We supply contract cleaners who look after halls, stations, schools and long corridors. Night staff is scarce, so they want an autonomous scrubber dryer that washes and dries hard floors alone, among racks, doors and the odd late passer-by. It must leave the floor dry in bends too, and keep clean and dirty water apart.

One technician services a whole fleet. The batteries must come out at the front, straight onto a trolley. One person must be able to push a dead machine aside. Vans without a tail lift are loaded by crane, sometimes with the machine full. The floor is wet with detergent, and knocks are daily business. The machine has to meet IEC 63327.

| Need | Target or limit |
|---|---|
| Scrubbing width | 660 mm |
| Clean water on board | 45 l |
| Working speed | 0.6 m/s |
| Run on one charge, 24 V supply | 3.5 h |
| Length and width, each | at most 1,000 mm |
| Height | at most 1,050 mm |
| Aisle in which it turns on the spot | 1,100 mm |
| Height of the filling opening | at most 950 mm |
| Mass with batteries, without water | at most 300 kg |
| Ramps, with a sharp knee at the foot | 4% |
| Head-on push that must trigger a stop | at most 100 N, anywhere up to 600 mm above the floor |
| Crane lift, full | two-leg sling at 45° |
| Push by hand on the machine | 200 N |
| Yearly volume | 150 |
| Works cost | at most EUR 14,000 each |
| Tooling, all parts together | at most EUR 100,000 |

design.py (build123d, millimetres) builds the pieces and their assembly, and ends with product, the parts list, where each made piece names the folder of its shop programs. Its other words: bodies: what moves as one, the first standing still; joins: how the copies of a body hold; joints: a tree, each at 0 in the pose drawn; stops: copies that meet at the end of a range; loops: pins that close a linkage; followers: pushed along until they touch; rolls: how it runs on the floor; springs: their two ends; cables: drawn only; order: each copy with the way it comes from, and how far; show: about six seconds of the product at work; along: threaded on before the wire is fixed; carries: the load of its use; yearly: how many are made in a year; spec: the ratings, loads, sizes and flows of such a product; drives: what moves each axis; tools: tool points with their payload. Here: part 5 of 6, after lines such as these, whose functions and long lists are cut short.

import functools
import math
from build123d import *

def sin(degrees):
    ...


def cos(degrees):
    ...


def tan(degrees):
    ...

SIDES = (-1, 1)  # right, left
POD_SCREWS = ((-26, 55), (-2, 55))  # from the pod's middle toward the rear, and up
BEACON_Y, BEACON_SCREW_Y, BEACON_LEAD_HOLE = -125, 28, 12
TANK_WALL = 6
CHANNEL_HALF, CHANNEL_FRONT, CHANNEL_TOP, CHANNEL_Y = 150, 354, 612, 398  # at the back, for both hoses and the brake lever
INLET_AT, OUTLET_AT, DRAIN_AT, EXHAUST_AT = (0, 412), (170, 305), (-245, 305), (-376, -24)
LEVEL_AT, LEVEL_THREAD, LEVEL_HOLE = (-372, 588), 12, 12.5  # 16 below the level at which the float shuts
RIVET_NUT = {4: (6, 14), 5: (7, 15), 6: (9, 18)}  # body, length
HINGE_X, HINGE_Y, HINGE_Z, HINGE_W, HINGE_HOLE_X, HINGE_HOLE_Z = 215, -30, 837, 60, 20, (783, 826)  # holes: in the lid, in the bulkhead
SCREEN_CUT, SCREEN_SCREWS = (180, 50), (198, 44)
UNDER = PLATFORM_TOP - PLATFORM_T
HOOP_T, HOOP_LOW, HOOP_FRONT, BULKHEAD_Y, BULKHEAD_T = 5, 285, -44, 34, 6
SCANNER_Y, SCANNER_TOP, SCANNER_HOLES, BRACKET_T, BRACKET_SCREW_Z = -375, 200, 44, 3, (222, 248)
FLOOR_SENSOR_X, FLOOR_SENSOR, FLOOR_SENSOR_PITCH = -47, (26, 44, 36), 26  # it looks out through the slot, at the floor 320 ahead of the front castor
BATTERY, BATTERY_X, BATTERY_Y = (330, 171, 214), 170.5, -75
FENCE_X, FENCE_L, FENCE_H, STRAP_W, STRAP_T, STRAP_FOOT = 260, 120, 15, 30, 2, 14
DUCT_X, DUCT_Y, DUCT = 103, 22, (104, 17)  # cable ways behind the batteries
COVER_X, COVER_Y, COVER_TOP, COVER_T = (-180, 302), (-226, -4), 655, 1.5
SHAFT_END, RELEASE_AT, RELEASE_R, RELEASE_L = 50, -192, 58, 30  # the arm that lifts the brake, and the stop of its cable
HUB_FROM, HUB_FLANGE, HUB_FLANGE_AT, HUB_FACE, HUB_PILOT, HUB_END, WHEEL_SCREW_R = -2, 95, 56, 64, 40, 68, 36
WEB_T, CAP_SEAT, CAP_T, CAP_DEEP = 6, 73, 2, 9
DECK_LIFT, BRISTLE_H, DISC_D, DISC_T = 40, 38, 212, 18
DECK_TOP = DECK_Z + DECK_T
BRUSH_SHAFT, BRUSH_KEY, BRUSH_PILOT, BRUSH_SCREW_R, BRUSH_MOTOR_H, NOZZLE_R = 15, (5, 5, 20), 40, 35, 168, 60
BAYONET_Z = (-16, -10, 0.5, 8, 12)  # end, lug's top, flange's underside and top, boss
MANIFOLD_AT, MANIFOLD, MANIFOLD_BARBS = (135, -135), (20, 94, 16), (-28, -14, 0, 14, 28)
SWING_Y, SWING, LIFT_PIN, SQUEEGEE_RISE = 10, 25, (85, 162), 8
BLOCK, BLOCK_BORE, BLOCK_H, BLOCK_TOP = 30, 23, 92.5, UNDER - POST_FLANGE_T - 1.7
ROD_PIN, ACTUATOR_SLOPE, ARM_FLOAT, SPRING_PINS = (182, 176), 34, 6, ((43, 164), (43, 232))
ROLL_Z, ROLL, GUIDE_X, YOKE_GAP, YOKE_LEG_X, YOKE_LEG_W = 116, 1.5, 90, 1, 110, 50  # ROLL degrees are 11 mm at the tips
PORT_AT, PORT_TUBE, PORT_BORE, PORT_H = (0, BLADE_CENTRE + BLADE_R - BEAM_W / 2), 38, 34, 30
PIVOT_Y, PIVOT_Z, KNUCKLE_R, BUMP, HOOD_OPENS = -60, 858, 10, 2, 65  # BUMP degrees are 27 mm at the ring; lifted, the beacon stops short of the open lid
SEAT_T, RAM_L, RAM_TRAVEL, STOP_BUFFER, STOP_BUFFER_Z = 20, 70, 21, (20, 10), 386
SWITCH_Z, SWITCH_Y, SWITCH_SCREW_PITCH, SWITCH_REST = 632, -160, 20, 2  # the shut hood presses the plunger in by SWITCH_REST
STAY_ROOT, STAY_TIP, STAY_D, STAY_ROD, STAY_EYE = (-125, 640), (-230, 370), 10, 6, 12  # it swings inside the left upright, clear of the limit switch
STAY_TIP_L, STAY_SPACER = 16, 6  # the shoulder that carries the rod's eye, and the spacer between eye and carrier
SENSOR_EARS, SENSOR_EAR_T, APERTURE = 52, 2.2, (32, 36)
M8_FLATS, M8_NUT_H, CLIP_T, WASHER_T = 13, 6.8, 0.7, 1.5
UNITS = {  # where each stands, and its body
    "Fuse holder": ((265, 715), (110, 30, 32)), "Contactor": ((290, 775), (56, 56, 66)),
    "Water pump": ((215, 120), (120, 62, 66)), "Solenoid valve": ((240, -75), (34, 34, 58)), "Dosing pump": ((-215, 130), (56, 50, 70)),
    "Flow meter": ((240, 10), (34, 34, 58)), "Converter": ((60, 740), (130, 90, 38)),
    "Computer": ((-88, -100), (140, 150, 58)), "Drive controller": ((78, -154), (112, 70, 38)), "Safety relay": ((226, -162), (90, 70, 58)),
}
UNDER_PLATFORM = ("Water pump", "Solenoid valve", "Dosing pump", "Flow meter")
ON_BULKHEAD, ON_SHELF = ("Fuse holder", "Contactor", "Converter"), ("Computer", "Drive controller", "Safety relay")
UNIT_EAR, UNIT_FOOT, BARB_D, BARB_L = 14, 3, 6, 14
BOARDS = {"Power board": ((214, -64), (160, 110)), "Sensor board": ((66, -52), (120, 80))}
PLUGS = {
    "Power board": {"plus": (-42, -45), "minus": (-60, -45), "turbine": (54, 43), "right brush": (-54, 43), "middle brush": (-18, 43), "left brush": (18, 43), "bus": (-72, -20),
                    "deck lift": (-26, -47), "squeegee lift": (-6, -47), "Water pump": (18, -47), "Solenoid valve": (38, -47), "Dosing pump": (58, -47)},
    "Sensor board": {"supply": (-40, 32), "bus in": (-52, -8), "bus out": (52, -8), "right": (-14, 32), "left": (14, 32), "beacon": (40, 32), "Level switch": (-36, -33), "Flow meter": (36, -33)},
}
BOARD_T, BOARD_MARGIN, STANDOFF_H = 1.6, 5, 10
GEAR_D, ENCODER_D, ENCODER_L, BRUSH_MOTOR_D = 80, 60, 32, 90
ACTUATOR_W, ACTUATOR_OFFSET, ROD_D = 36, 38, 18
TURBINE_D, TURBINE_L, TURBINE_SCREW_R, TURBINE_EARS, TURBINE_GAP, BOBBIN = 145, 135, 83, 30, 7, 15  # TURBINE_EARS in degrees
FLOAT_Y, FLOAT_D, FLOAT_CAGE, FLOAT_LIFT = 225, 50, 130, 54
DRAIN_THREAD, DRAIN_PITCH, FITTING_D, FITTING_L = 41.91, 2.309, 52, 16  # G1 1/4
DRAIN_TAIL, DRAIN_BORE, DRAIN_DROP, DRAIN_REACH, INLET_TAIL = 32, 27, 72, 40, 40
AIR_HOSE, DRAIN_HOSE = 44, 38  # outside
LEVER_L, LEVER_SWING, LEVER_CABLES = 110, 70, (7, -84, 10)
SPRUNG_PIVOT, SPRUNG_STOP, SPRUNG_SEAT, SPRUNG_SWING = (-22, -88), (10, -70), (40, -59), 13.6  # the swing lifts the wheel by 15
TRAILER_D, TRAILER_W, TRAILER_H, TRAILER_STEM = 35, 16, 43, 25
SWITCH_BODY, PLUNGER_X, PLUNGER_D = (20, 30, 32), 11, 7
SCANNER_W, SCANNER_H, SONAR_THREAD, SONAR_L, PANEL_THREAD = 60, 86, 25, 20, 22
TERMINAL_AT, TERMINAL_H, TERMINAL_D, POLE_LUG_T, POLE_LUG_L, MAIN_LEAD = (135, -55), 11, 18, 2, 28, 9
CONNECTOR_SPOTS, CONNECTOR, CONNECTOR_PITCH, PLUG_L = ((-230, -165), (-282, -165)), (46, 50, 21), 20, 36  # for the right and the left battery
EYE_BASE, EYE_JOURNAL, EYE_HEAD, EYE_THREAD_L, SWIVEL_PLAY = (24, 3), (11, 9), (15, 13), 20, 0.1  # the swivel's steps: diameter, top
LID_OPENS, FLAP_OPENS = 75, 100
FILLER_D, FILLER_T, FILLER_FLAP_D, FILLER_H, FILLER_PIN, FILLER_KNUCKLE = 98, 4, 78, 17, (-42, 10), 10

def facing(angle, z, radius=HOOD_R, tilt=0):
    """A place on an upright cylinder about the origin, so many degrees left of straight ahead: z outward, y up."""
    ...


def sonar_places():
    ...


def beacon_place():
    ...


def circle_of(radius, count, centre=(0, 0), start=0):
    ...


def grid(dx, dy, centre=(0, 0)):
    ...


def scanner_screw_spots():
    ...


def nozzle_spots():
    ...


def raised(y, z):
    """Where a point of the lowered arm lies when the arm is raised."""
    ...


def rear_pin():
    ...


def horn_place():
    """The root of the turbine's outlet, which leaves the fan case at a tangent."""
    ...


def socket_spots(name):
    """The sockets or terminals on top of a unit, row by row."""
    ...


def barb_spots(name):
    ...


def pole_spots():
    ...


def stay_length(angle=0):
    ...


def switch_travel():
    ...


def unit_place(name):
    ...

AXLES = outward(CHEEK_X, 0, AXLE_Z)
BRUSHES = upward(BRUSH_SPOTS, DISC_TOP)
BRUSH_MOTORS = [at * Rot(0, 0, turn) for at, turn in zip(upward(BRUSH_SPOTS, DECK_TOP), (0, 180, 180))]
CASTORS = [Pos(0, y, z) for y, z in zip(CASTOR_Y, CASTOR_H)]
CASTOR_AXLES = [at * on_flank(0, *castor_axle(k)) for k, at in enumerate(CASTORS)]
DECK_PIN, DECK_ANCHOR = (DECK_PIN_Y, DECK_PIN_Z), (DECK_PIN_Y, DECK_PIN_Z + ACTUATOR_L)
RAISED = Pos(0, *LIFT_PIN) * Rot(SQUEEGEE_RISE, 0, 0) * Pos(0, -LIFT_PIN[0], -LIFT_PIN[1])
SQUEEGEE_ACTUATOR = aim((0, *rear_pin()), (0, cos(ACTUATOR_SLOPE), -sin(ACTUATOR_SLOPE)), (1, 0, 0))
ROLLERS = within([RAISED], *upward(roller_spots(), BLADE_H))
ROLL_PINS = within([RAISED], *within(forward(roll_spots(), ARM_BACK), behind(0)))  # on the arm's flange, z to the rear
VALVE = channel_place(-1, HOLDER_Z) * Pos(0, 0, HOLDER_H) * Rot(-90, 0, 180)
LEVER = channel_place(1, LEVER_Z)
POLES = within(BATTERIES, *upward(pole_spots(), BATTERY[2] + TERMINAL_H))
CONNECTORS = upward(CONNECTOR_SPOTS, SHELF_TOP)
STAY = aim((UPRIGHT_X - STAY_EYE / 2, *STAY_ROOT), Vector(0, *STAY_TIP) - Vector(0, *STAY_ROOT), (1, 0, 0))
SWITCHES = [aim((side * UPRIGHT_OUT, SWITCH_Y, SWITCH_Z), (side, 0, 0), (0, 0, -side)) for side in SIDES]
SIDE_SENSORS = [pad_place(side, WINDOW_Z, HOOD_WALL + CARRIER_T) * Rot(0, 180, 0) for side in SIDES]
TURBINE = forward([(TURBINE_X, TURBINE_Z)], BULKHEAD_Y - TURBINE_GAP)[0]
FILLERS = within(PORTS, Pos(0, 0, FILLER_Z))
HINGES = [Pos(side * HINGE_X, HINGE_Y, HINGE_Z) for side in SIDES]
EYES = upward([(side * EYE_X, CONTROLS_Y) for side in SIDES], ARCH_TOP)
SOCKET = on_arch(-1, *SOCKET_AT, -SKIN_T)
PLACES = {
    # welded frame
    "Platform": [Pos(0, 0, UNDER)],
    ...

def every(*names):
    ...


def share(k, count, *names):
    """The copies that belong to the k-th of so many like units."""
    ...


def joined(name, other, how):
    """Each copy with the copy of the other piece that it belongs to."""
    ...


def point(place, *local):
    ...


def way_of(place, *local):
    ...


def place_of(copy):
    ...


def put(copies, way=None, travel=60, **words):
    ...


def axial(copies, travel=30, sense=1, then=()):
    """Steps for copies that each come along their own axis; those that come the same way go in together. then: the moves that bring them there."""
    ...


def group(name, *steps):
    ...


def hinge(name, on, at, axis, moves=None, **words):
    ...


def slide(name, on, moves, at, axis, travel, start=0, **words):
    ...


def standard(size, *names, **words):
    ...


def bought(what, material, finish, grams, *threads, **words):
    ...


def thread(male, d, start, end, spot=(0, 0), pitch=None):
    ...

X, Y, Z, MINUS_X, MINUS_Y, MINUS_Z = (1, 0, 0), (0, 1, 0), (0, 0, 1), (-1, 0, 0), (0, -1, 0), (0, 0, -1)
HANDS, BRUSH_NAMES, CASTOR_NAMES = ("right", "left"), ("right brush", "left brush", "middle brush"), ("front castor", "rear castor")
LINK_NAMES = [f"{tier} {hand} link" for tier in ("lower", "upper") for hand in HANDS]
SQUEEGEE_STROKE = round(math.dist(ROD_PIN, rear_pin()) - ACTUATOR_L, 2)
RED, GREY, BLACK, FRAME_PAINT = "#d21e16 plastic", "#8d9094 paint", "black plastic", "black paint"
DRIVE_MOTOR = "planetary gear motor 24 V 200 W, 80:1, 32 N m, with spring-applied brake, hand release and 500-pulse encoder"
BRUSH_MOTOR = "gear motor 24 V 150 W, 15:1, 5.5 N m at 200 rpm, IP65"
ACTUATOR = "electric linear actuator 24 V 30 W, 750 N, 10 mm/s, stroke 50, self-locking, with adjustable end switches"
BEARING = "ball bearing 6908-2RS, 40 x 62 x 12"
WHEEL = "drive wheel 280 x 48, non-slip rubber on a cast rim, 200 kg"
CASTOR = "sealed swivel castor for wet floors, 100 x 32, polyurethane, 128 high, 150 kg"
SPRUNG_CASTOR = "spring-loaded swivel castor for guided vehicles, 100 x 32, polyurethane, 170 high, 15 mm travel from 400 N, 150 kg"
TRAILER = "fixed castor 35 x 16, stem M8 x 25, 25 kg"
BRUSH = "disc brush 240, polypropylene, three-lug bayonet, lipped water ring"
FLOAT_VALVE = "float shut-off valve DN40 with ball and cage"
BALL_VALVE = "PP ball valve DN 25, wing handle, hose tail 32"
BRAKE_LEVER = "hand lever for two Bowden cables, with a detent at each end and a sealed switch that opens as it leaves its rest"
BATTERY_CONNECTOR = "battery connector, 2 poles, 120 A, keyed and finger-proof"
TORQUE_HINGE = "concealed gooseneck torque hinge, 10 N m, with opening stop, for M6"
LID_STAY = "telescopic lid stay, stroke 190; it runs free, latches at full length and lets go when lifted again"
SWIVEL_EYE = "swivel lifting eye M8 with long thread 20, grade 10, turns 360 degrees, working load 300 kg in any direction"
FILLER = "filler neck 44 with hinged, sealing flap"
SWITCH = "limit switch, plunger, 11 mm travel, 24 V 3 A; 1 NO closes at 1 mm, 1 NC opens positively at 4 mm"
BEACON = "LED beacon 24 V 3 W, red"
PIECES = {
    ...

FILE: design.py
    **standard("ISO7380 M4x16", "Filler screw"),
    **standard("ISO7380 M5x8", "Arch screw"),
    **standard("ISO7380 M5x10", "Ring screw", "Mount screw"),
    **standard("ISO7380 M5x12", "Blade screw"),
    **standard("ISO7380 M5x16", "Hood screw"),
    **standard("ISO7380 M6x8", "Strap screw"),
    **standard("ISO7380 M6x10", "Shelf screw", "Skirt screw"),
    **standard("ISO7380 M6x12", "Hinge screw", "Bracket screw"),
    **standard("ISO7380 M6x16", "Brush motor screw", "Lid screw", "Bar screw", "Channel screw"),
    **standard("ISO7380 M6x20", "Tank screw"),
    **standard("ISO7380 M6x25", "Rim screw"),
    **standard("ISO7380 M6x70", "Handle screw"),
    **standard("ISO7380 M8x12", "Castor screw", "Pole screw"),
    **standard("ISO7380 M8x14", "Wheel screw"),
    **standard("ISO4762 M4x20", "Manifold screw"),
    **standard("ISO4762 M4x25", "Switch screw", "Connector screw"),
    **standard("ISO4762 M8x30", "Drive screw"),
    **standard("ISO10642 M6x16", "Post screw"),
    **standard("ISO4032 M4", "Flap nut"),
    **standard("ISO4032 M8", "Trailer nut"),
    **standard("ISO4035 M8", "Link nut", "Carrier nut", "Yoke nut"),
    **standard("ISO7089 M8", "Roller washer"),
    **standard("ISO7040 M6", "Ram nut", "Stay nut"),
    **standard("DIN6799 6", "Pin clip"),
    **{name: bought(f"button head screw M{d} x {length} with nylon locking patch, A2", "stainless steel", "stainless steel", grams, thread(True, d, 0, -length))
       for name, d, length, grams in (("Cap screw", 6, 12, 4), ("Hub screw", 6, 12, 4), ("Swing screw", 8, 16, 9))},
    "Link screw": bought("hexagon socket shoulder screw 10 x 10, M8, ISO 7379, A2", "stainless steel", "stainless steel", 20, thread(True, 8, -10, -23)),
    "Carrier screw": bought("shoulder screw 10 x 5, M8, A2", "stainless steel", "stainless steel", 17, thread(True, 8, -5, -18)),
    "Roller screw": bought("shoulder screw 8 x 25, M6, ISO 7379, with nylon locking patch, A2", "stainless steel", "stainless steel", 17, thread(True, 6, -25, -36)),
    "Yoke screw": bought("shoulder screw 10 x 8, M8, A2", "stainless steel", "stainless steel", 19, thread(True, 8, -8, -21)),
    "Stay screw": bought("shoulder screw 8 x 12, M6, ISO 7379, with nylon locking patch, A2", "stainless steel", "stainless steel", 12, thread(True, 6, -STAY_EYE, -STAY_EYE - 11)),
    "Stay tip screw": bought("shoulder screw 8 x 16, M6, ISO 7379, A2", "stainless steel", "stainless steel", 13, thread(True, 6, -STAY_TIP_L, -STAY_TIP_L - 11)),
    "Ram screw": bought("shoulder screw 8 x 70, M6, ISO 7379, A2", "stainless steel", "stainless steel", 35, thread(True, 6, -RAM_L, -RAM_L - 11)),
    "Link bush": bought("flanged plain bush 10 x 12 x 9, flange 18, plastic", "filled pa6", "dark grey plastic", 0.7),
    "Carrier bush": bought("flanged plain bush 10 x 12 x 4, flange 18, plastic", "filled pa6", "dark grey plastic", 0.4),
    **{name: bought("flanged plain bush 8 x 10 x 5, flange 15, plastic", "filled pa6", "dark grey plastic", 0.4) for name in ("Arm bush", "Ram bush")},
    "Yoke bush": bought("plain bush 10 x 12 x 6, plastic", "filled pa6", "dark grey plastic", 0.3),
    "Yoke washer": bought("thrust washer 10 x 22 x 1, plastic", "filled pa6", "dark grey plastic", 0.4),
    "Bearing spacer": bought("inner ring 40 x 45 x 17, ground", "bearing steel", "steel", 44),
    "Swing bush": bought("flanged plain bush 20 x 23 x 16.5, flange 30, plastic", "filled pa6", "dark grey plastic", 3),
    "Hub washer": bought("penny washer M6, 25 x 1.5", "stainless steel", "stainless steel", 5),
    "Swing washer": bought("penny washer M8, 30 x 1.5", "stainless steel", "stainless steel", 8),
    "Bore circlip": bought("bore circlip DIN 472 62 x 2", "spring steel", "blackened steel", 11, flexible=True),
    "Hub circlip": bought("shaft circlip DIN 471 40 x 1.75", "spring steel", "blackened steel", 6, flexible=True),
    "Hub seal": bought("shaft seal 45 x 62 x 7", "rubber NBR", "black rubber", 16),
    "Drive key": bought("parallel key DIN 6885 A 8 x 7 x 32", "steel C45", "steel", 13),
    "Brush key": bought("parallel key DIN 6885 A 5 x 5 x 20", "stainless steel", "stainless steel", 4),
    **{name: bought(f"closed blind rivet nut M{d}, flush head with seal", "stainless steel", "stainless steel", d - 2, thread(False, d, 0, 2 - RIVET_NUT[d][1]))
       for name, d in (("Tank rivet nut", 6), ("Lid rivet nut", 6), ("Hood rivet nut", 5), ("Filler rivet nut", 4))},
    "Lifting eye": bought(SWIVEL_EYE, "forged alloy steel 42CrMo4", "zinc steel", 47),
    "Eye bolt": bought(SWIVEL_EYE, "alloy steel 42CrMo4", "zinc steel", 28, thread(True, 8, 0, -EYE_THREAD_L)),
    "Eye nut": bought("nylon-insert nut M8, full height, ISO 7040, class 10", "steel", "zinc steel", 6, thread(False, 8, 0, M8_NUT_H)),
    "Detent": bought("smooth spring plunger 6 x 7, ball 5, stroke 1.5, 7 to 13 N", "stainless steel", "stainless steel", 1),
    "Handle plug": bought("ribbed end plug for tube 32 x 1.5", "LDPE", BLACK, 4),
    "Bow plug": bought("ribbed end plug for tube 20 x 1.5", "LDPE", BLACK, 2),
    "Exhaust grommet": bought("top-hat grommet for a 50 mm hole", "rubber EPDM", "black rubber", 7),
    "Key ring": bought("split key ring 20", "spring steel", "nickel", 1),
    "Hose grommet": bought("top-hat grommet for a 14 mm hole", "rubber EPDM", "black rubber", 2),
    "Duct grommet": bought("oblong cable grommet 104 x 17", "rubber EPDM", "black rubber", 6),
    "Tie holder": bought("fir-tree cable tie holder for a 6.5 mm hole", "pa6", BLACK, 1.5),
    "Edge trim": bought("edge protection strip for 4 mm sheet, cut to length", "rubber EPDM", "black rubber", 5),
    "Hand knob": bought("star knob 40, M8x20 stud, DIN 6336", "pa6, glass-filled", BLACK, 30, thread(True, 8, 0, -20)),
    "Standoff": bought("male-female hexagon standoff M3 x 10 + 6", "brass", "brass", 2.2, thread(True, 3, 0, -6), thread(False, 3, STANDOFF_H, STANDOFF_H - 7)),
    "Handle spacer": bought("aluminium spacer 6.4 x 12, cut to length", "aluminium", "aluminium", 12),
    "Rim spacer": bought("aluminium spacer 6.4 x 16 x 8", "aluminium", "aluminium", 3.6),
    "Spring guide": bought("nylon spacer 8.2 x 10, cut to length", "pa6", "white plastic", 0.8),
    "Stop buffer": bought("rubber stop buffer 20 x 10, M6 stud", "rubber", "black rubber", 9, thread(True, 6, 0, -12)),
    "Stay tube": bought(LID_STAY, "zinc steel", "zinc steel", 100),
    "Stay rod": bought(LID_STAY, "zinc steel", "zinc steel", 80),
    "Stay spacer": bought("nylon spacer 8.2 x 14 x 6", "pa6", "white plastic", 0.7),
    "Swing buffer": bought("rubber stop buffer 40 x 15, M6 stud", "rubber", "black rubber", 35, thread(True, 6, 0, -12)),
    "Turbine mount": bought("rubber buffer mount 15 x 15 M4, stud and tapped hole", "rubber", "black rubber", 8, thread(True, 4, 0, -8), thread(False, 4, BOBBIN, BOBBIN - 6)),
    "Outlet grommet": bought("top-hat tank grommet for 25 pipe", "rubber EPDM", "black rubber", 6),
    "Pipe grommet": bought("top-hat tank grommet for 40 pipe", "rubber EPDM", "black rubber", 9),
    "Cable mount": bought("cable tie mount with M5 insert", "pa6", BLACK, 3, thread(False, 5, 0, -7)),
    "Bearing inner ring": bought(BEARING, "bearing steel", "steel", 42),
    "Bearing outer ring": bought(BEARING, "bearing steel", "steel", 70),
    "Drive gearmotor": bought(DRIVE_MOTOR, "steel", FRAME_PAINT, 7200),
    "Drive shaft": bought(DRIVE_MOTOR, "steel", "steel", 320),
    "Wheel rim": bought(WHEEL, "cast iron", FRAME_PAINT, 3700, thread(False, 6, CAP_SEAT + CAP_DEEP - CAP_T, HUB_END + 1)),
    "Tyre": bought(WHEEL, "rubber", "black rubber", 1000),
    "Sprung castor plate": bought(SPRUNG_CASTOR, "zinc steel", "zinc steel", 295),
    "Sprung castor fork": bought(SPRUNG_CASTOR, "zinc steel", "zinc steel", 520),
    "Sprung castor arm": bought(SPRUNG_CASTOR, "zinc steel", "zinc steel", 340),
    "Sprung castor spring": bought(SPRUNG_CASTOR, "spring steel", "blackened steel", 35),
    "Sprung castor wheel": bought(SPRUNG_CASTOR, "polyurethane", "grey plastic", 198),
    "Castor plate": bought(CASTOR, "zinc steel", "zinc steel", 295),
    "Castor fork": bought(CASTOR, "zinc steel", "zinc steel", 304),
    "Castor wheel": bought(CASTOR, "polyurethane", "grey plastic", 198),
    "Trailer fork": bought(TRAILER, "stainless steel", "stainless steel", 44, thread(True, 8, 0, TRAILER_STEM)),
    "Trailer wheel": bought(TRAILER, "polyurethane", "grey plastic", 14),
    "Brush gearmotor": bought(BRUSH_MOTOR, "steel", FRAME_PAINT, 4500, *[thread(False, 6, 0, 12, spot) for spot in circle_of(BRUSH_SCREW_R, 4, start=45)]),

    "Brush shaft": bought(BRUSH_MOTOR, "stainless steel", "stainless steel", 100, thread(False, 6, BAYONET_Z[0] + 0.5, BAYONET_Z[0] + 14.5)),
    "Brush disc": bought(BRUSH, "PP", BLACK, 460),
    "Bristles": bought(BRUSH, "PP bristles", "#d9d6cc plastic", 280),
    "Actuator case": bought(ACTUATOR, "aluminium and zinc", "aluminium", 700),
    "Actuator rod": bought(ACTUATOR, "hard-chromed steel", "chrome", 200),
    "Manifold": bought("water manifold, five barbs 6", "acetal", "#3a5ea8 plastic", 25),
    "Nozzle": bought("water nozzle 0.8 mm, M6, barb 6", "brass", "nickel", 8, thread(True, 6, 0, -9)),
    "Strainer": bought("water strainer 80 mesh, hose tail 20.5, barb 6", "PP", "grey plastic", 70),
    "Hose clip": bought("worm-drive hose clip 16-27 x 9, DIN 3017", "stainless steel", "stainless steel", 14),
    "Neck clip": bought("worm-drive hose clip 40-60 x 9, DIN 3017", "stainless steel", "stainless steel", 20),
    "Inlet tail": bought("tank connector G1 1/4 with seal and hose tail 38", "PP", "grey plastic", 30, thread(True, DRAIN_THREAD, 0, TANK_WALL + FITTING_L - 2, pitch=DRAIN_PITCH)),
    "Inlet elbow": bought("elbow G1 1/4, plain outlet", "PP", "grey plastic", 50, thread(False, DRAIN_THREAD, 0, FITTING_L, pitch=DRAIN_PITCH)),
    "Level switch": bought("optical level switch 24 V 0.3 W, M12 x 1, with seal", "PPSU", BLACK, 8, thread(True, LEVEL_THREAD, 0, -14, pitch=1)),
    "Level nut": bought("panel nut M12 x 1", "pa6", BLACK, 1, thread(False, LEVEL_THREAD, 0, 4, pitch=1)),
    "Float cage": bought(FLOAT_VALVE, "PP", "grey plastic", 110),
    "Float ball": bought(FLOAT_VALVE, "PP, hollow", "white plastic", 12),
    "Drain fitting": bought("tank connector G1 1/4 with seal", "PP", "grey plastic", 15, thread(True, DRAIN_THREAD, TANK_WALL, 2 - FITTING_L, pitch=DRAIN_PITCH)),
    "Drain elbow": bought("elbow G1 1/4 with hose tail 32", "PP", "grey plastic", 40, thread(False, DRAIN_THREAD, 0, FITTING_L, pitch=DRAIN_PITCH)),
    "Drain valve": bought(BALL_VALVE, "PP", "grey plastic", 110),
    "Drain ball": bought(BALL_VALVE, "PP", "#3a5ea8 plastic", 28),
    "Valve holder": bought("spring pipe clip 40, for M6", "PP", BLACK, 8),
    "Lever base": bought(BRAKE_LEVER, "zinc die-cast", FRAME_PAINT, 125),
    "Release lever": bought(BRAKE_LEVER, "pa6, glass-filled", "yellow plastic", 32),
    "Canister": bought("detergent canister 3 l with suction cap", "HDPE", "#d5d8e8 plastic", 190),
    "Water pump": bought("diaphragm water pump 24 V 15 W, 1 l/min", "PP", BLACK, 620),
    "Solenoid valve": bought("water solenoid valve 2/2, 24 V 6 W, closed at rest, 90 degree outlet", "pa6", BLACK, 130),
    "Dosing pump": bought("peristaltic dosing pump 24 V 5 W", "PP", BLACK, 220),
    "Flow meter": bought("turbine flow meter 24 V 0.2 W, 0.05 to 1.5 l/min, pulse output", "PP", BLACK, 60),
    "Turbine": bought("two-stage bypass vacuum turbine 24 V 300 W, tangential outlet 38, 25 l/s open, 10 kPa sealed", "steel", "zinc steel", 2300),
    "Hinge fixed leaf": bought(TORQUE_HINGE, "zinc die-cast", FRAME_PAINT, 105, *[
        {**thread(False, 6, 0, 0), **{end: [side * HINGE_HOLE_X, BULKHEAD_Y + BULKHEAD_T + depth - HINGE_Y, HINGE_HOLE_Z[1] - HINGE_Z] for end, depth in (("from", 0), ("to", 7))}} for side in SIDES]),
    "Hinge moving leaf": bought(TORQUE_HINGE, "zinc die-cast", FRAME_PAINT, 205),
    "Filler base": bought(FILLER, "pa6", BLACK, 35),
    "Filler flap": bought(FILLER, "pa6", BLACK, 30),
    "Battery": bought("lithium iron phosphate battery 12.8 V 150 Ah, 330 x 171 x 214, for use in series, 100 A, 150 A for 5 s", "ABS", "dark grey plastic", 17000, *[thread(False, 8, BATTERY[2] + TERMINAL_H, BATTERY[2] + TERMINAL_H - 14, spot) for spot in pole_spots()]),
    "Pole lug": bought("tubular cable lug 16 mm2, M8", "tinned copper", "nickel", 9),
    "Pole cap": bought("battery pole boot", "rubber EPDM", "black rubber", 5),
    "Battery socket": bought(BATTERY_CONNECTOR, "PC", "grey plastic", 75),
    "Battery plug": bought(BATTERY_CONNECTOR, "PC", "grey plastic", 70),
    "Fuse holder": bought("three-way fuse holder 32 V with fuses of 100, 30 and 7.5 A", "pa6", BLACK, 160),
    "Contactor": bought("main contactor 24 V 100 A, coil 6 W", "pa6", BLACK, 430),
    "Converter": bought("DC/DC converter 24 V to 24 V stabilised, 100 W", "aluminium", "aluminium", 560),
    "Computer": bought("navigation computer 24 V 25 W, fanless, CAN and Ethernet", "aluminium", "aluminium", 1500),
    "Drive controller": bought("two-channel motor controller 24 V, 2 x 30 A, with brake outputs, encoder inputs, safe inputs for direction and speed, and CAN", "aluminium", "aluminium", 450),
    "Safety relay": bought("configurable safety relay 24 V 3 W, 8 two-channel inputs, 3 safe outputs of 2 A", "pa6", "yellow plastic", 340),
    "Scanner": bought("safety laser scanner 24 V 5 W, 270 degrees", "PC", BLACK, 330, *[thread(False, 4, 0, -8, (x, y - SCANNER_Y)) for x, y in scanner_screw_spots()]),
    "Floor sensor": bought("self-monitoring optical floor sensor 24 V 1 W, safe switching output", "PC", BLACK, 50, *[thread(False, 4, 0, -8, (0, way * FLOOR_SENSOR_PITCH / 2)) for way in SIDES]),
    "Charging socket": bought("charging socket 24 V 20 A, finger-proof, 2 poles and pilot contact, M22", "pa6", BLACK, 25, thread(True, PANEL_THREAD, 0, -26, pitch=1)),
    "Socket nut": bought("panel nut M22 x 1", "brass", "nickel", 10, thread(False, PANEL_THREAD, 0, 5, pitch=1)),
    "Screen": bought("touch panel 24 V 5 W, IP65", "PC", BLACK, 420, *[thread(False, 4, 0, 7, spot) for spot in grid(*SCREEN_SCREWS)]),
    "Stop button": bought("emergency stop head 22 mm, 30 mm mushroom, twist release", "pa6", "red plastic", 25, thread(True, PANEL_THREAD, 0, -16, pitch=1)),
    "Key switch": bought("key switch head 22 mm, 2 positions, with key", "brass", "chrome", 60, thread(True, PANEL_THREAD, 0, -16, pitch=1)),
    "Contact block": bought("contact block with collar M22, 2 poles, 24 V 6 A", "pa6", BLACK, 30, thread(False, PANEL_THREAD, 0, 16, pitch=1)),
    "Limit switch": bought(SWITCH, "pbt", BLACK, 35),
    "Switch plunger": bought(SWITCH, "stainless steel", "stainless steel", 6),
    "Side sensor": bought("optical distance sensor 24 V 1 W", "PC", BLACK, 45),
    "Sonar": bought("ultrasonic sensor 24 V 0.5 W, M25", "pbt", BLACK, 20, thread(True, SONAR_THREAD, 0, 4 - SONAR_L, pitch=1.5)),
    "Sonar nut": bought("panel nut M25 x 1.5", "pa6", BLACK, 2, thread(False, SONAR_THREAD, 0, 4, pitch=1.5)),
    "Drop sensor": bought("infrared drop sensor 24 V 0.5 W", "PC", BLACK, 10, *[thread(False, 3, 0, -6, (side * (POD_SCREWS[1][0] - POD_SCREWS[0][0]) / 2, 0)) for side in SIDES]),
    "Beacon base": bought(BEACON, "ABS", BLACK, 110, *[thread(False, 4, 0, 10, (0, side * BEACON_SCREW_Y)) for side in SIDES]),
    "Beacon lens": bought(BEACON, "PC", "#7d0a14 plastic", 35),
}

TURNING = ("Bearing inner ring", "Bearing spacer", "Hub circlip", "Wheel hub", "Drive shaft", "Drive key", "Wheel rim", "Tyre", "Wheel screw", "Wheel cap", "Cap screw")
SPINNING = ("Brush shaft", "Brush key", "Brush hub", "Detent", "Hub washer", "Hub screw", "Brush disc", "Bristles")
BODIES = {
    "frame": ["Platform-1"],
    **{f"{hand} wheel": share(k, 2, *TURNING) for k, hand in enumerate(HANDS)},
    "front castor": every("Sprung castor fork", "Sprung castor spring"),
    "front castor arm": every("Sprung castor arm"),
    "front castor wheel": every("Sprung castor wheel"),
    "rear castor": every("Castor fork"),
    "rear castor wheel": every("Castor wheel"),
    **{name: [f"Link-{k + 1}", f"Link bush-{k + 1}", f"Link bush-{k + 5}"] for k, name in enumerate(LINK_NAMES)},
    "deck": every("Deck plate", "Deck tower", "Deck lug", "Brush gearmotor", "Brush motor screw", "Manifold", "Manifold screw", "Nozzle") + share(1, 2, "Link screw", "Link nut") + ["Short pin-1", "Pin clip-1"],
    **{name: share(k, 3, *SPINNING) for k, name in enumerate(BRUSH_NAMES)},
    "deck actuator": ["Actuator case-1"],
    "deck rod": ["Actuator rod-1"],
    "swing head": every("Swing block", "Swing bush", "Swing plate", "Squeegee spring") + every("Long pin")[1:] + every("Pin clip")[4:],
    "squeegee actuator": ["Actuator case-2"],
    "squeegee rod": ["Actuator rod-2"],
    "squeegee arm": every("Squeegee arm", "Arm cheek", "Arm bush", "Yoke washer", "Yoke screw", "Yoke nut") + every("Short pin")[1:] + every("Pin clip")[1:3],
    "squeegee": every("Squeegee yoke", "Yoke bush", "Squeegee beam", "Front blade", "Rear blade", "Front clamp strip", "Rear clamp strip", "Blade screw",
                      "Hose port", "Roller washer", "Roller screw", "Hand knob", "Trailer bar", "Bar screw", "Trailer fork", "Trailer nut"),
    **{f"{hand} roller": share(k, 2, "Guard roller") for k, hand in enumerate(HANDS)},
    **{f"{hand} trailer": share(k, 2, "Trailer wheel") for k, hand in enumerate(HANDS)},
    "lid": every("Lid", "Lid rivet nut", "Hinge moving leaf", "Lid screw", "Handle", "Handle plug", "Handle spacer", "Handle screw", "Filler rivet nut", "Filler gasket", "Filler base", "Filler screw"),
    **{f"{hand} flap": share(k, 2, "Filler flap") for k, hand in enumerate(HANDS)},
    "float": ["Float ball-1"],
    "drain": ["Drain ball-1"],
    "brake lever": ["Release lever-1"],
    **{f"{hand} eye": share(k, 2, "Lifting eye") for k, hand in enumerate(HANDS)},
    "bumper": every("Hood", "Carrier right", "Carrier left", "Bow", "Bow plug", "Bow lug", "Carrier bush", "Hood rivet nut", "Side sensor", "Side sensor screw", "Window", "Hood screw", "Lower strip", "Upper strip", "Ring tie",
                    "Ring screw", "Cable mount", "Mount screw", "Sonar", "Sonar nut", "Drop sensor", "Pod screw", "Beacon base", "Beacon lens", "Beacon screw", "Stay spacer", "Stay tip screw", "Stay nut"),
    **{f"{hand} ram": share(k, 2, "Ram screw", "Spring guide", "Bumper spring", "Ram nut") for k, hand in enumerate(HANDS)},
    "stay": ["Stay tube-1"],
    "stay rod": ["Stay rod-1"],
    **{f"{hand} plunger": share(k, 2, "Switch plunger") for k, hand in enumerate(HANDS)},
}

JOINS = [
    *[join for name in ("Cheek", "Cross beam", "Bulkhead", "Link hanger", "Actuator lug", "Upright", "Spring seat", "Fence") for join in joined(name, "Platform", "weld")],
    *[[beam, cheek, "weld"] for beam in every("Cross beam") for cheek in every("Cheek")],
    *[[post, f"{other}-{k + 1}", "weld"] for k, post in enumerate(every("Front post", "Rear post")) for other in ("Cross beam", "Castor foot")],
    *[join for name in ("Eye gusset", "Hood lug") for other in ("Hoop", "Bulkhead") for join in joined(name, other, "weld")],
    *joined("Hoop", "Bulkhead", "weld"), *joined("Hoop", "Platform", "weld"), *joined("Spring seat", "Upright", "weld"),
    *joined("Deck tower", "Deck plate", "weld"), *joined("Deck lug", "Deck plate", "weld"), *joined("Swing plate", "Swing block", "weld"),
    *joined("Arm cheek", "Squeegee arm", "weld"), *joined("Skirt flange", "Skirt", "weld"), *joined("Neck tube", "Neck bridge", "weld"),
    *[join for name in ("Carrier right", "Carrier left", "Bow lug") for join in joined(name, "Bow", "weld")],
    *[[bush, f"Link-{k % 4 + 1}", "press"] for k, bush in enumerate(every("Link bush"))],
    *joined("Swing bush", "Swing block", "press"), *joined("Arm bush", "Arm cheek", "press"),
    *joined("Carrier bush", "Bow lug", "press"), *joined("Ram bush", "Spring seat", "press"), *joined("Yoke bush", "Squeegee yoke", "press"),
    *joined("Bearing inner ring", "Wheel hub", "press"), *joined("Hub seal", "Bearing housing", "press"),
    *joined("Bearing outer ring", "Bearing housing", "press"),  # a push fit, held between shoulder and circlip
    *joined("Detent", "Brush hub", "glue"),  # with retaining compound
    *joined("Tank rivet nut", "Tank", "crimp"), *joined("Lid rivet nut", "Lid", "crimp"), *joined("Filler rivet nut", "Lid", "crimp"),
    *[[insert, f"Carrier {hand}-1", "crimp"] for k, hand in enumerate(HANDS) for insert in share(k, 2, "Hood rivet nut")],
    *joined("Handle plug", "Handle", "press"), *joined("Bow plug", "Bow", "press"), *joined("Hose grommet", "Platform", "press"), *joined("Duct grommet", "Platform", "press"), *joined("Tie holder", "Platform", "press"), *joined("Edge trim", "Shelf", "glue"),
    ["Neck bridge-1", "Tank-1", "rests"], ["Neck clip-1", "Membrane-1", "clamp"], ["Neck seal-1", "Neck bridge-1", "glue"],
    ["Exhaust grommet-1", "Platform-1", "press"], ["Valve holder-1", "Drain valve-1", "snap"], *joined("Pole cap", "Battery", "press"), ["Key ring-1", "Key switch-1", "linked"],
    *joined("Outlet grommet", "Tank", "press"), *joined("Pipe grommet", "Tank", "press"),
    ["Float cage-1", "Pipe grommet-1", "press"], ["Membrane-1", "Outlet grommet-1", "press"],
    ["Strainer-1", "Membrane-1", "press"], ["Hose clip-1", "Membrane-1", "clamp"],
    ["Gasket-1", "Tank-1", "press"], ["Hose port-1", "Squeegee beam-1", "glue"],
    ["Turbine seal-1", "Turbine-1", "glue"], ["Silencer-1", "Turbine-1", "glue"], *joined("Battery pad", "Battery strap", "glue"),
    *[[clip, pin, "snap"] for clip, pin in zip(every("Pin clip"), every("Short pin", "Long pin"))],
    ["Window-1", "Carrier right-1", "glue"], ["Window-2", "Carrier left-1", "glue"],
    ["Canister-1", "Platform-1", "rests"],
    *joined("Battery", "Platform", "rests"),  # the straps also press them down, and the fences catch them after 1.5 mm
]

JOINTS = [
    *[hinge(f"{hand} wheel", "frame", point(at), X) for hand, at in zip(HANDS, AXLES)],
    *[hinge(name, "frame", point(at), Z) for name, at in zip(CASTOR_NAMES, CASTORS)],
    # the front castor gives way in a dip, so that the drive wheels keep their load
    hinge("front castor arm", "front castor", point(CASTORS[0], 0, *SPRUNG_PIVOT), X, range=[0, SPRUNG_SWING]),
    *[hinge(f"{name} wheel", carrier, point(at), X) for name, carrier, at in zip(CASTOR_NAMES, ("front castor arm", "rear castor"), CASTOR_AXLES)],
    # the lifts' ranges end where bristles and trailer wheels meet the floor; the end switches are set to 50 and 14, and the slots take the rest
    hinge("deck actuator", "frame", (0, *DECK_ANCHOR), X),
    slide("deck lift", "deck actuator", "deck rod", (0, *DECK_PIN), MINUS_Z, DECK_LIFT),
    *[hinge(name, "frame", point(at), X) for name, at in zip(LINK_NAMES, PLACES["Link bush"])],
    hinge("deck", LINK_NAMES[0], point(place_of("Link bush-5")), X),
    *[hinge(name, "deck", point(at), Z) for name, at in zip(BRUSH_NAMES, BRUSHES)],
    hinge("squeegee swing", "frame", (0, SWING_Y, BLOCK_TOP - BLOCK_H / 2), Z, "swing head", range=[-SWING, SWING]),
    hinge("squeegee actuator", "swing head", (0, *rear_pin()), X),
    slide("squeegee lift", "squeegee actuator", "squeegee rod", (0, *raised(*ROD_PIN)), way_of(SQUEEGEE_ACTUATOR), SQUEEGEE_STROKE),
    hinge("squeegee arm", "swing head", (0, *LIFT_PIN), X),
    hinge("squeegee roll", "squeegee arm", point(ROLL_PINS[1]), way_of(ROLL_PINS[1]), "squeegee", range=[-ROLL, ROLL], holds_by="load"),
    *[hinge(f"{hand} roller", "squeegee", point(at), way_of(at)) for hand, at in zip(HANDS, ROLLERS)],
    *[hinge(f"{hand} trailer", "squeegee", point(at), X) for hand, at in zip(HANDS, PLACES["Trailer wheel"])],
    hinge("lid", "frame", point(HINGES[0]), X, range=[0, LID_OPENS], holds_by=["Hinge fixed leaf-1", "Hinge moving leaf-1"]),
    *[hinge(f"{hand} flap", "lid", point(at, 0, *FILLER_PIN), X, range=[0, FLAP_OPENS], holds_by="hand") for hand, at in zip(HANDS, FILLERS)],
    slide("float", "frame", "float", point(place_of("Float ball-1")), Z, FLOAT_LIFT, holds_by="load"),
    hinge("drain", "frame", point(place_of("Drain ball-1")), way_of(VALVE, *Y), range=[0, 90], holds_by=["Drain valve-1", "Drain ball-1"]),
    hinge("brake lever", "frame", point(LEVER), way_of(LEVER), range=[0, LEVER_SWING], holds_by=["Lever base-1", "Release lever-1"]),
    *[hinge(f"{hand} eye", "frame", point(at, 0, 0, EYE_BASE[1]), Z) for hand, at in zip(HANDS, EYES)],
    # shut, the hood lies on the rams and the stay runs free; about 25 N at the ring or 70 N on the shoulder trip the switches
    hinge("bumper", "frame", (0, PIVOT_Y, PIVOT_Z), X, range=[-HOOD_OPENS, BUMP], holds_by=["Stay tube-1", "Stay rod-1"]),
    hinge("stay", "frame", point(STAY), X),
    slide("stay rod", "stay", "stay rod", point(STAY), way_of(STAY), *[round(stay_length(end) - stay_length(), 2) for end in (-HOOD_OPENS, BUMP)]),
    *[slide(f"{hand} ram", "frame", f"{hand} ram", point(at), Y, RAM_TRAVEL) for hand, at in zip(HANDS, PLACES["Ram screw"])],
    *[slide(f"{hand} plunger", "frame", f"{hand} plunger", point(at, 0, 0, PLUNGER_X), Y, switch_travel(), -SWITCH_REST) for hand, at in zip(HANDS, SWITCHES)],
]


def pin_steps(pin):
    return axial([pin], 45) + put(every("Pin clip")[every("Short pin", "Long pin").index(pin)], MINUS_Z, 15)


def wheel_unit(k):
    """A bearing unit is built on the bench and bolted to the cheek together with its gearmotor."""
    def own(*names):
        return share(k, 2, *names)

    out, into = way_of(AXLES[k]), way_of(AXLES[k], 0, 0, -1)
    first, second = (put(list(rings), out, 55) for rings in zip(own("Bearing inner ring"), own("Bearing outer ring")))
    return [
        *group(f"bearing unit {k + 1}", put(own("Bearing housing")), first, put(own("Bearing spacer"), out, 45), second,
               put(own("Bore circlip"), out, 20), put(own("Hub seal"), out, 20), put(own("Wheel hub"), out, 60), put(own("Hub circlip"), into, 20)),
        *put(f"@bearing unit {k + 1}", out, 20),
        *group(f"drive {k + 1}", put(own("Drive gearmotor", "Drive shaft")), put(own("Drive key"), way_of(AXLES[k], 1, 0, 0), 10)),
        *put(f"@drive {k + 1}", path=[[80 * into[0], 0, 0], [0, 0, -120]]),
        *[step for screw in own("Drive screw") for step in axial([screw], 35, then=[[0, point(place_of(screw))[1], 0], [0, 0, -200]])],
    ]


def bumper_side(k):
    def own(*names):
        return share(k, 2, *names)

    out = way_of(SWITCHES[k])
    return [
        *put(own("Limit switch", "Switch plunger"), out, 20), *axial(own("Switch screw")), *axial(own("Ram bush"), 8), *axial(own("Stop buffer"), 15),
        *group(f"ram {k + 1}", put(own("Ram screw")), put(own("Spring guide"), Y, 85), put(own("Bumper spring"), Y, 85)),
        *put(f"@ram {k + 1}", MINUS_Y, 85), *axial(own("Ram nut"), 14),
    ]


ARM_UP, ARM_DOWN, ARM_REAR = way_of(RAISED), way_of(RAISED, *MINUS_Z), way_of(RAISED, *Y)
OUT_AT_FRONT = [0, -450, 0]
ORDER = [
    # the frame is welded
    *put("Platform-1"), *put(every("Cheek", "Link hanger", "Actuator lug"), MINUS_Z), *put(every("Cross beam"), MINUS_Z, 200), *put(every("Front post", "Rear post"), MINUS_Z), *put(every("Castor foot"), MINUS_Z),
    *put(every("Bulkhead", "Upright", "Fence"), Z), *put(every("Spring seat"), Z), *put("Hoop-1", Z, 600), *put(every("Eye gusset", "Hood lug"), MINUS_Y, 100),
    *put(every("Duct grommet", "Hose grommet", "Exhaust grommet"), Z, 15), *axial("Tie holder", 10),
    # pumps and valve, before the drives hide their screws
    *put(every(*UNDER_PLATFORM), MINUS_Z, 250), *axial(every("Unit screw")[:2 * len(UNDER_PLATFORM)], 12),
    # drives; the screws of drives, wheels, brush motors, castors and swing post go in with thread locker
    *wheel_unit(0), *wheel_unit(1),
    # arch and controls
    *put("Arch top-1", Z, 200), *axial(every("Arch screw")[2::3], 12), *put("Charging socket-1", MINUS_X), *axial("Socket nut"),
    *put(every("Screen", "Stop button", "Key switch"), Z), *[step for k in range(2) for step in put(share(k, 2, "Eye bolt", "Lifting eye"), Z)],
    *axial(every("Screen screw", "Eye nut", "Contact block"), 20), *put("Key ring-1", in_place="opened"),
    # tank and lid
    *group("tank", put("Tank-1"), axial(every("Tank rivet nut", "Outlet grommet", "Pipe grommet"), 25), put("Gasket-1", Z, 20),
           put("Inlet elbow-1", path=[[0, 0, 2], [0, -80, 0], [0, 0, 200]]), put("Inlet tail-1", MINUS_Z, 30), put(["Lever base-1", "Release lever-1"], way_of(LEVER), 20), axial("Valve holder", 20), axial("Channel screw", 60)),
    *put("@tank", Z, 600), *axial("Tank screw"), *put(every("Rim spacer"), path=[[0, 0, 45], [0, 50, 0], [0, 0, 200]]), *axial("Rim screw"),
    *put("Drain fitting-1", path=[[0, 0, 40], [60, 0, 0], [0, 0, 400]]), *put("Drain elbow-1", MINUS_Z), *put(["Drain valve-1", "Drain ball-1"], path=[[50 * v for v in way_of(place_of("Valve holder-1"))], [0, 120, 0]]),
    *axial("Level switch"), *axial("Level nut", 60, then=[[30, 0, 0], [0, 0, 200]]),
    *put(["Float cage-1", "Float ball-1"], path=[[0, 65, 0], [50, 0, 0], [0, 0, 200]]), *put("Membrane-1", Z, 450), *put("Hose clip-1", MINUS_Z), *put("Strainer-1", MINUS_Z),
    *put("Neck clip-1", Z, 30), *group("neck", put("Neck bridge-1"), put("Neck tube-1", MINUS_Z, 30), put("Neck seal-1", Z, 10)), *put("@neck", Z),
    *put(every(*ON_BULKHEAD), MINUS_Y), *axial(every("Unit screw")[2 * len(UNDER_PLATFORM):], 12),
    *group("handle", put("Handle-1"), axial("Handle plug", 15), axial("Handle spacer", 35, -1)),
    *group("lid", put("Lid-1"), axial(every("Lid rivet nut", "Filler rivet nut"), 25), axial("Filler gasket", 10), *[put(share(k, 2, "Hinge fixed leaf", "Hinge moving leaf"), MINUS_Y) for k in range(2)], axial("Lid screw"),
           put("@handle", Y), axial("Handle screw", 75),
           *[put(share(k, 2, "Filler base", "Filler flap"), way_of(at)) for k, at in enumerate(FILLERS)], axial("Filler screw", 20)),
    *put("@lid", path=[[0, 0, 3.5], [0, 100, 0], [0, 0, 200]]), *axial("Hinge screw", 15),
    # squeegee linkage
    *put("Swing post-1", MINUS_Z, 120), *axial("Post screw", 20),
    *group("yoke", put("Squeegee yoke-1"), axial("Yoke bush", 10)),
    *group("arm", put("Squeegee arm-1"), put(every("Arm cheek"), ARM_UP), axial("Arm bush", 10),
           axial(share(0, 2, "Yoke washer"), 10), put("@yoke", ARM_REAR, 20), axial(share(1, 2, "Yoke washer"), 10), axial("Yoke screw", 25), axial("Yoke nut", 10)),
    *group("linkage", put("Swing block-1"), put("Swing plate-1", MINUS_X), put("Swing plate-2", X), axial("Swing bush", 20), put("@arm", MINUS_Z, 80), pin_steps("Long pin-3"),
           put("Squeegee spring-1", Z, 150), pin_steps("Long pin-4"), pin_steps("Short pin-3"),
           put(["Actuator case-2", "Actuator rod-2"], (0, sin(ACTUATOR_SLOPE), cos(ACTUATOR_SLOPE))), pin_steps("Long pin-2"), pin_steps("Short pin-2")),
    *put("@linkage", MINUS_Z, 300), *axial("Swing washer", 10), *axial("Swing screw"), *axial("Swing buffer", 15),
    # brush deck
    *put(["Actuator case-1", "Actuator rod-1"], MINUS_Z), *pin_steps("Long pin-1"),
    *[step for k in range(4) for step in group(LINK_NAMES[k], put(f"Link-{k + 1}"), axial([f"Link bush-{k + 1}", f"Link bush-{k + 5}"], 12))],
    *[step for k in range(3) for step in group(f"brush motor {k + 1}", put(share(k, 3, "Brush gearmotor", "Brush shaft")), put(share(k, 3, "Brush key"), X, 10))],
    *[step for k in range(3) for step in group(f"brush hub {k + 1}", put(share(k, 3, "Brush hub")), put(share(k, 3, "Detent"), Z, 12))],
    *group("deck", put("Deck plate-1"), put(every("Deck tower", "Deck lug"), Z),
           *[put(f"@{name}", X if k % 2 else MINUS_X, 20) for k, name in enumerate(LINK_NAMES)], axial(share(1, 2, "Link screw"), 25), axial(share(1, 2, "Link nut"), 8),
           *[put(f"@brush motor {k + 1}", Z) for k in range(3)], axial("Brush motor screw", 20), *[put(f"@brush hub {k + 1}", MINUS_Z, 40) for k in range(3)], axial("Hub washer", 10), axial("Hub screw", 15),
           put("Manifold-1", Z), axial(every("Manifold screw", "Nozzle"), 25)),
    *put("@deck", MINUS_Z, 250), *axial(share(0, 2, "Link screw"), 25), *axial(share(0, 2, "Link nut"), 12, then=[[0, 0, -25], OUT_AT_FRONT]),
    *axial(["Short pin-1"], 45, then=[[0, 0, 80], OUT_AT_FRONT]), *put("Pin clip-1", path=[[0, 0, -9], [6, 0, 0], [0, 0, 20], [0, -30, 0], [30, 0, 0], OUT_AT_FRONT]),
    *put(every(*[f"Sprung castor {part}" for part in ("plate", "fork", "arm", "spring", "wheel")]), MINUS_Z, 180), *put(every("Castor plate", "Castor fork", "Castor wheel"), MINUS_Z), *axial("Castor screw", 14),
    *[step for k, at in enumerate(BRUSHES) for step in put(share(k, 3, "Brush disc", "Bristles"), MINUS_Z, 40, turn={"at": point(at), "axis": list(Z), "angle": 60})],
    # wheels, and the skins over them
    *[step for k, at in enumerate(AXLES) for step in put(share(k, 2, "Wheel rim", "Tyre"), way_of(at))], *axial("Wheel screw"), *axial("Wheel cap"), *axial("Cap screw"),
    *put("Arch side left-1", X), *put("Arch side right-1", MINUS_X), *axial(every("Arch screw")[0::3] + every("Arch screw")[1::3], 12), *put("Socket flap-1", MINUS_X), *axial("Flap screw", 12), *axial("Flap nut", 8, then=[[0, 60, 0], [-200, 0, 0]]),
    *[step for k, way in enumerate((MINUS_X, X)) for step in group(f"skirt {k + 1}", put(f"Skirt-{k + 1}"), put(f"Skirt flange-{k + 1}", Z)) + put(f"@skirt {k + 1}", way, 250)], *axial("Skirt screw", 15),
    # squeegee and scanner
    *[step for k in range(2) for step in group(f"trailer {k + 1}", put(share(k, 2, "Trailer fork", "Trailer wheel")), put(f"Trailer nut-{k + 1}", ARM_UP, 30))],
    *group("squeegee", put("Squeegee beam-1"), put("Front blade-1", MINUS_Y), put("Rear blade-1", Y), put("Front clamp strip-1", MINUS_Y), put("Rear clamp strip-1", Y), axial("Blade screw", 15),
           put(every("Hose port", "Guard roller", "Trailer bar"), ARM_UP), axial("Roller washer", 10), axial(every("Roller screw", "Bar screw", "Hand knob"), 40),
           *[put(f"@trailer {k + 1}", ARM_DOWN, 30) for k in range(2)], axial(share(1, 2, "Trailer nut"), 20)),
    *put("@squeegee", ARM_REAR, 120),  # its knobs slide into the yoke's slots
    *group("scanner", put("Scanner bracket-1"), put(every("Scanner", "Floor sensor"), MINUS_Z), axial("Scanner screw", 12)), *put("@scanner", MINUS_Y), *axial("Bracket screw", 14),
    # turbine and electronics
    *group("shelf", put("Shelf-1"), put(every("Edge trim"), Y, 15)), *put("@shelf", MINUS_Y, 300), *axial("Shelf screw", 12),
    *put(["Stay tube-1", "Stay rod-1"], MINUS_Y, 300), *axial("Stay screw"),  # before the cover hides its screw
    *axial("Turbine mount", 15), *group("turbine", put("Turbine-1"), put("Turbine seal-1", Y, 20)), *put("@turbine", path=[[0, -20, 0], [60, 0, 0], OUT_AT_FRONT]),
    *axial("Turbine screw", 145, then=[[0, 0, 200]]), *put("Silencer-1", in_place="wound"),
    *put(every(*ON_SHELF, "Standoff"), path=[[0, 0, 20], OUT_AT_FRONT]), *axial("Electronics screw", 70), *put(every(*BOARDS), path=[[0, 0, 70], OUT_AT_FRONT]), *axial("Board screw", 70),
    *put("Electronics cover-1", path=[[0, 0, 3], OUT_AT_FRONT]), *axial("Cover screw", 10),
    *put(every("Battery socket"), Z, 20), *axial("Connector screw"),
    # each battery gets its leads and plug on the bench and slides in under the shelf; it comes out so when the hood is lifted
    *[step for k in range(2) for step in group(f"battery {k + 1}", put(f"Battery-{k + 1}"), *[axial(share(k, 2, name), 25) for name in ("Pole lug", "Pole screw", "Pole cap")]) + put(f"@battery {k + 1}", MINUS_Y, 400)],
    *put(every("Battery plug"), MINUS_Y, 30),
    *[step for k in (1, 2) for step in group(f"strap {k}", put(f"Battery strap-{k}"), put(f"Battery pad-{k}", MINUS_Z, 20)) + put(f"@strap {k}", MINUS_Y, 400)], *axial("Strap screw", 12),
    *put("Canister-1", path=[[0, 0, FENCE_H + 3], [-200, 0, 0]]),
    # bumper and hood
    *bumper_side(0), *bumper_side(1),
    *group("bow", put("Bow-1"), put("Carrier right-1", MINUS_X), put("Carrier left-1", X), put(every("Bow lug"), way_of(place_of("Bow lug-1"), *MINUS_X), 20),
           axial("Bow plug", 12), axial("Hood rivet nut", 20), axial("Carrier bush", 10), axial("Side sensor", 10), axial("Side sensor screw", 10)),
    *put("@bow", MINUS_Y, 300), *axial("Carrier screw", 22), *axial("Carrier nut", 8, then=[[0, -100, 0]]),
    *put("Stay spacer-1", path=[[0, 0, -20], [-80, 0, 0], OUT_AT_FRONT]), *axial("Stay tip screw", 80, then=[OUT_AT_FRONT]), *axial("Stay nut"),
    # the hood's sensors are plugged in afterwards, with the hood on its stay
    *group("hood", put("Hood-1"), put(every("Lower strip", "Upper strip"), Y, 300), axial(every("Ring tie", "Cable mount", "Drop sensor"), 20, -1), axial(every("Ring screw", "Mount screw", "Pod screw"), 12),
           axial("Sonar", 25), axial("Sonar nut", 20), put(every("Beacon base", "Beacon lens"), way_of(beacon_place()), 20), axial("Beacon screw", 15)),
    *put("@hood", MINUS_Y, 450), *axial("Hood screw", 20), *axial("Window", 10),
]


# Cables and hoses
LANE_Z, OVER_Z, LOW_LANE_Z, GAP_Z = COVER_TOP - 14, COVER_TOP + 31, 203, 540
FEED_DIP_Z, FEED_CREST_Z = 198, 214  # the water hose hangs to the deck in an S, whose slack takes the lift and the brushes' wear


def lead(d, *route, finish="black rubber"):
    """A cable through corners, which are rounded; a body's name says what the next corners are fixed to."""
    body, corners = "frame", []
    for item in route:
        if isinstance(item, str):
            body = item
        else:
            corners.append((body, Vector(*item)))
    legs = [b[1] - a[1] for a, b in zip(corners, corners[1:])]
    through = [(*corners[0], legs[0])]
    for k, (before, after) in enumerate(zip(legs, legs[1:])):
        body, corner = corners[k + 1]
        room = min((before.length - 2) / (2 if k else 1), (after.length - 2) / (2 if k < len(legs) - 2 else 1))
        reach = min(max(3.4 * d * tan(before.get_angle(after) / 2), d), room)
        through += [(body, corner - before.normalized() * reach, before), (body, corner + after.normalized() * reach, after)]
    through = through[:1] + [b for a, b in zip(through, through[1:]) if (b[1] - a[1]).length > d / 10] + [(*corners[-1], legs[-1])]
    return {"d": d, "finish": finish, "through": [[body, [round(v, 1) for v in at], [round(v, 3) for v in way.normalized()]] for body, at, way in through]}


def rise(at, z):
    """From a socket straight up or down to a height."""
    return [at, (at[0], at[1], z)]


def fall(at, z):
    return rise(at, z)[::-1]


def socket(name, k, z=LANE_Z):
    return rise(point(unit_place(name), *socket_spots(name)[k]), z)


def plug(board, name):
    return rise(point(PLACES[board][0], *PLUGS[board][name], BOARD_T), LANE_Z)


def duct(x, z):
    """Down behind the batteries."""
    return [(x, DUCT_Y, LANE_Z), (x, DUCT_Y, z)]


def connector(k, side, rear, stand_off):
    """From a contact of a battery's connector, to the rear out of its socket or forward out of its plug; side 1 is plus."""
    y = CONNECTOR[1] / 2 if rear else -CONNECTOR[1] / 2 - PLUG_L
    return into(CONNECTORS[k], (side * CONNECTOR_PITCH / 2, y, CONNECTOR[2] / 2), Y if rear else MINUS_Y, stand_off)[::-1]


def battery_lead(k, side, stand_off):
    start, end = connector(k, side, False, stand_off), point(POLES[2 * k + (side > 0)], 0, -POLE_LUG_L, MAIN_LEAD / 2)
    return lead(MAIN_LEAD, *start, (end[0], start[1][1], end[2]), end, **(RED_LEAD if side > 0 else {}))


def minus(x):
    """From the minus contact up beside the cover, and over it."""
    start = connector(0, -1, True, 26)
    return [*start, (-188, start[1][1], 590), (-188, start[1][1], OVER_Z), (x, start[1][1], OVER_Z)]


def terminal(name, k, y):
    """From a unit on the bulkhead straight forward."""
    x, _, z = at = point(unit_place(name), *socket_spots(name)[k])
    return [at, (x, y, z)]


def from_bulkhead(name, k, y, x):
    """From there down, and in at the back of the cover."""
    return [*terminal(name, k, y), (x, y, OVER_Z), *out_of_cover(x)[::-1]]


def out_of_cover(x):
    return [(x, DUCT_Y, LANE_Z), (x, DUCT_Y, OVER_Z)]


def into(place, local, way, stand_off):
    """The last two corners of a cable that ends in a socket, which faces this way."""
    return [point(place, *(Vector(local) + Vector(way) * stand_off)), point(place, *local)]


def converter(k):
    return from_bulkhead("Converter", k, -24, terminal("Converter", k, 0)[0][0])[::-1]


def control(k):
    x, y, z = point(place_of(f"Contact block-{k + 1}"), 0, 0, 46)
    return [(x, DUCT_Y, LANE_Z), (x, DUCT_Y, z - 70), (x, y, z - 35), (x, y, z)]


def under(name, x, board="Power board"):
    """From a board to a pump, valve or meter."""
    end = fall(point(unit_place(name), 0, 0, UNITS[name][1][2] + 6), LOW_LANE_Z)
    return lead(5, *plug(board, name), *duct(x, 250), (math.copysign(180, x), DUCT_Y + 8, LOW_LANE_Z), *end)


def barb(name, rear, stand_off=30):
    return into(unit_place(name), barb_spots(name)[not rear], (0, -1 if rear else 1, 0), stand_off)

def manifold_barb(k, z=174):
    return rise((MANIFOLD_AT[0], MANIFOLD_AT[1] + MANIFOLD_BARBS[k], DECK_TOP + MANIFOLD[2] + BARB_L), z)


def nozzle_barb(k):
    return fall((*nozzle_spots()[k], DECK_TOP + 5 + BARB_L), 174)


def round_hood(side, z, *angles, radius=415):
    return [point(facing(side * angle, z, radius)) for angle in angles]


def sonar_socket(side, k):
    """k counts from the middle outward; 3 is the low one."""
    at = sonar_places()[6 + (side > 0) if k == 3 else 3 + k if side > 0 else 2 - k]
    return into(at, (0, 0, -SONAR_L), MINUS_Z, 16)


def to_hood(x, z, end):
    """Up to the hood's hinge and along its axis, where the cable only twists."""
    return [*out_of_cover(x), (x, PIVOT_Y, OVER_Z), (x, PIVOT_Y, z), "bumper", (end, PIVOT_Y, z)]


def hood_chain(side):
    """The sensors of one side hang on one bus."""
    k, hand = side > 0, HANDS[side > 0]
    first, second, third, low = (sonar_socket(side, n) for n in range(4))
    pod = place_of(f"Drop sensor-{k + 1}")
    return [
        lead(4, *plug("Sensor board", hand), *to_hood(side * 115, PIVOT_Z, side * 40), (side * 40, -235, 850), (side * 25, -335, 818), (side * 12, -405, 742),
             (side * 10, -428, 663), (side * 10, -405, 590), *first),
        lead(3, "bumper", *first[::-1], *second),
        lead(3, "bumper", *second[::-1], *into(SIDE_SENSORS[k], (0, -APERTURE[1] / 2 - 10, 11), MINUS_Y, 45)),
        lead(3, "bumper", *first[::-1], *round_hood(side, 675, 15, 30, 45, 60, radius=420), *round_hood(side, 655, 67, radius=422), *round_hood(side, 590, 66, radius=428), *third),
        lead(3, "bumper", *third[::-1], *round_hood(side, 430, 68, radius=424), *round_hood(side, 360, 69, radius=434), *round_hood(side, 235, 69, 56, 44, radius=434), *low),
        lead(3, "bumper", *low[::-1], *round_hood(side, 222, 50, 62, radius=428), (side * 402, -88, 222), (side * 402, -88, 58), *round_hood(side, 58, 68, 58, radius=430), *into(pod, (0, 0, -12), MINUS_Z, 16)),
    ]


def brush_lead(k, x, *via):
    z = DECK_TOP + BRUSH_MOTOR_H - 45
    return lead(6, *plug("Power board", BRUSH_NAMES[k]), *duct(x, z - 30), "deck", *via, *into(BRUSH_MOTORS[k], (BRUSH_MOTOR_D / 2 + 6, 0, BRUSH_MOTOR_H - 45), X, 22))


def switch_lead(k, side):
    end = into(SWITCHES[k], (0, SWITCH_BODY[1] / 2 + 8, PLUNGER_X), Y, 17)
    (x, y, _), z = end[0], OVER_Z + 44
    return lead(4, *socket("Safety relay", 1 + k), *out_of_cover(side * 145), (side * 145, y, OVER_Z), (side * 200, y, z), (x, y, z), *end)


def charging(*on):
    """From the socket over the right battery, and up behind the shelf."""
    start = into(SOCKET, (0, 0, -26), MINUS_Z, 22)[::-1]
    return [*start, (*start[1][:2], GAP_Z), (-90, -10, GAP_Z), (-43, DUCT_Y, GAP_Z), *on]


def brake_cable(side):
    start, lane = point(LEVER, side * LEVER_CABLES[0], *LEVER_CABLES[1:]), UNDER - 17
    end = into(AXLES[side > 0], (side * RELEASE_L / 2, RELEASE_R, RELEASE_AT), (side, 0, 0), 130)
    crossing = [(138, 284, lane)] + [(end[0][0], 284, lane)] * (side < 0)
    return lead(5, start, (138, start[1], lane), *crossing, (*crossing[-1][:2], 240), *end)


def suction_hose():
    """A stretch hose: one cuff pushes over the port, the other over the inlet's tail; it is drawn between their ends"""
    port = place_of("Hose port-1")
    cuff = [["squeegee", point(port, 0, y, PORT_H + z), way_of(port, 0, sin(lean), cos(lean))] for y, z, lean in ((0, 0, 0), (7, 45, 19))]
    return {"d": AIR_HOSE, "finish": "dark grey plastic", "through": [*cuff, ["frame", [*INLET_AT, CHANNEL_TOP - INLET_TAIL], list(Z)]]}


RED_LEAD, HOSE = {"finish": "red rubber"}, {"finish": "#c9d3d8 plastic"}
ACTUATOR_SOCKET = (ACTUATOR_OFFSET + 26, 0, 34)
PLUS, FUSE_Z, HORN = connector(1, 1, True, 34), UNITS["Fuse holder"][0][1], TURBINE * horn_place()
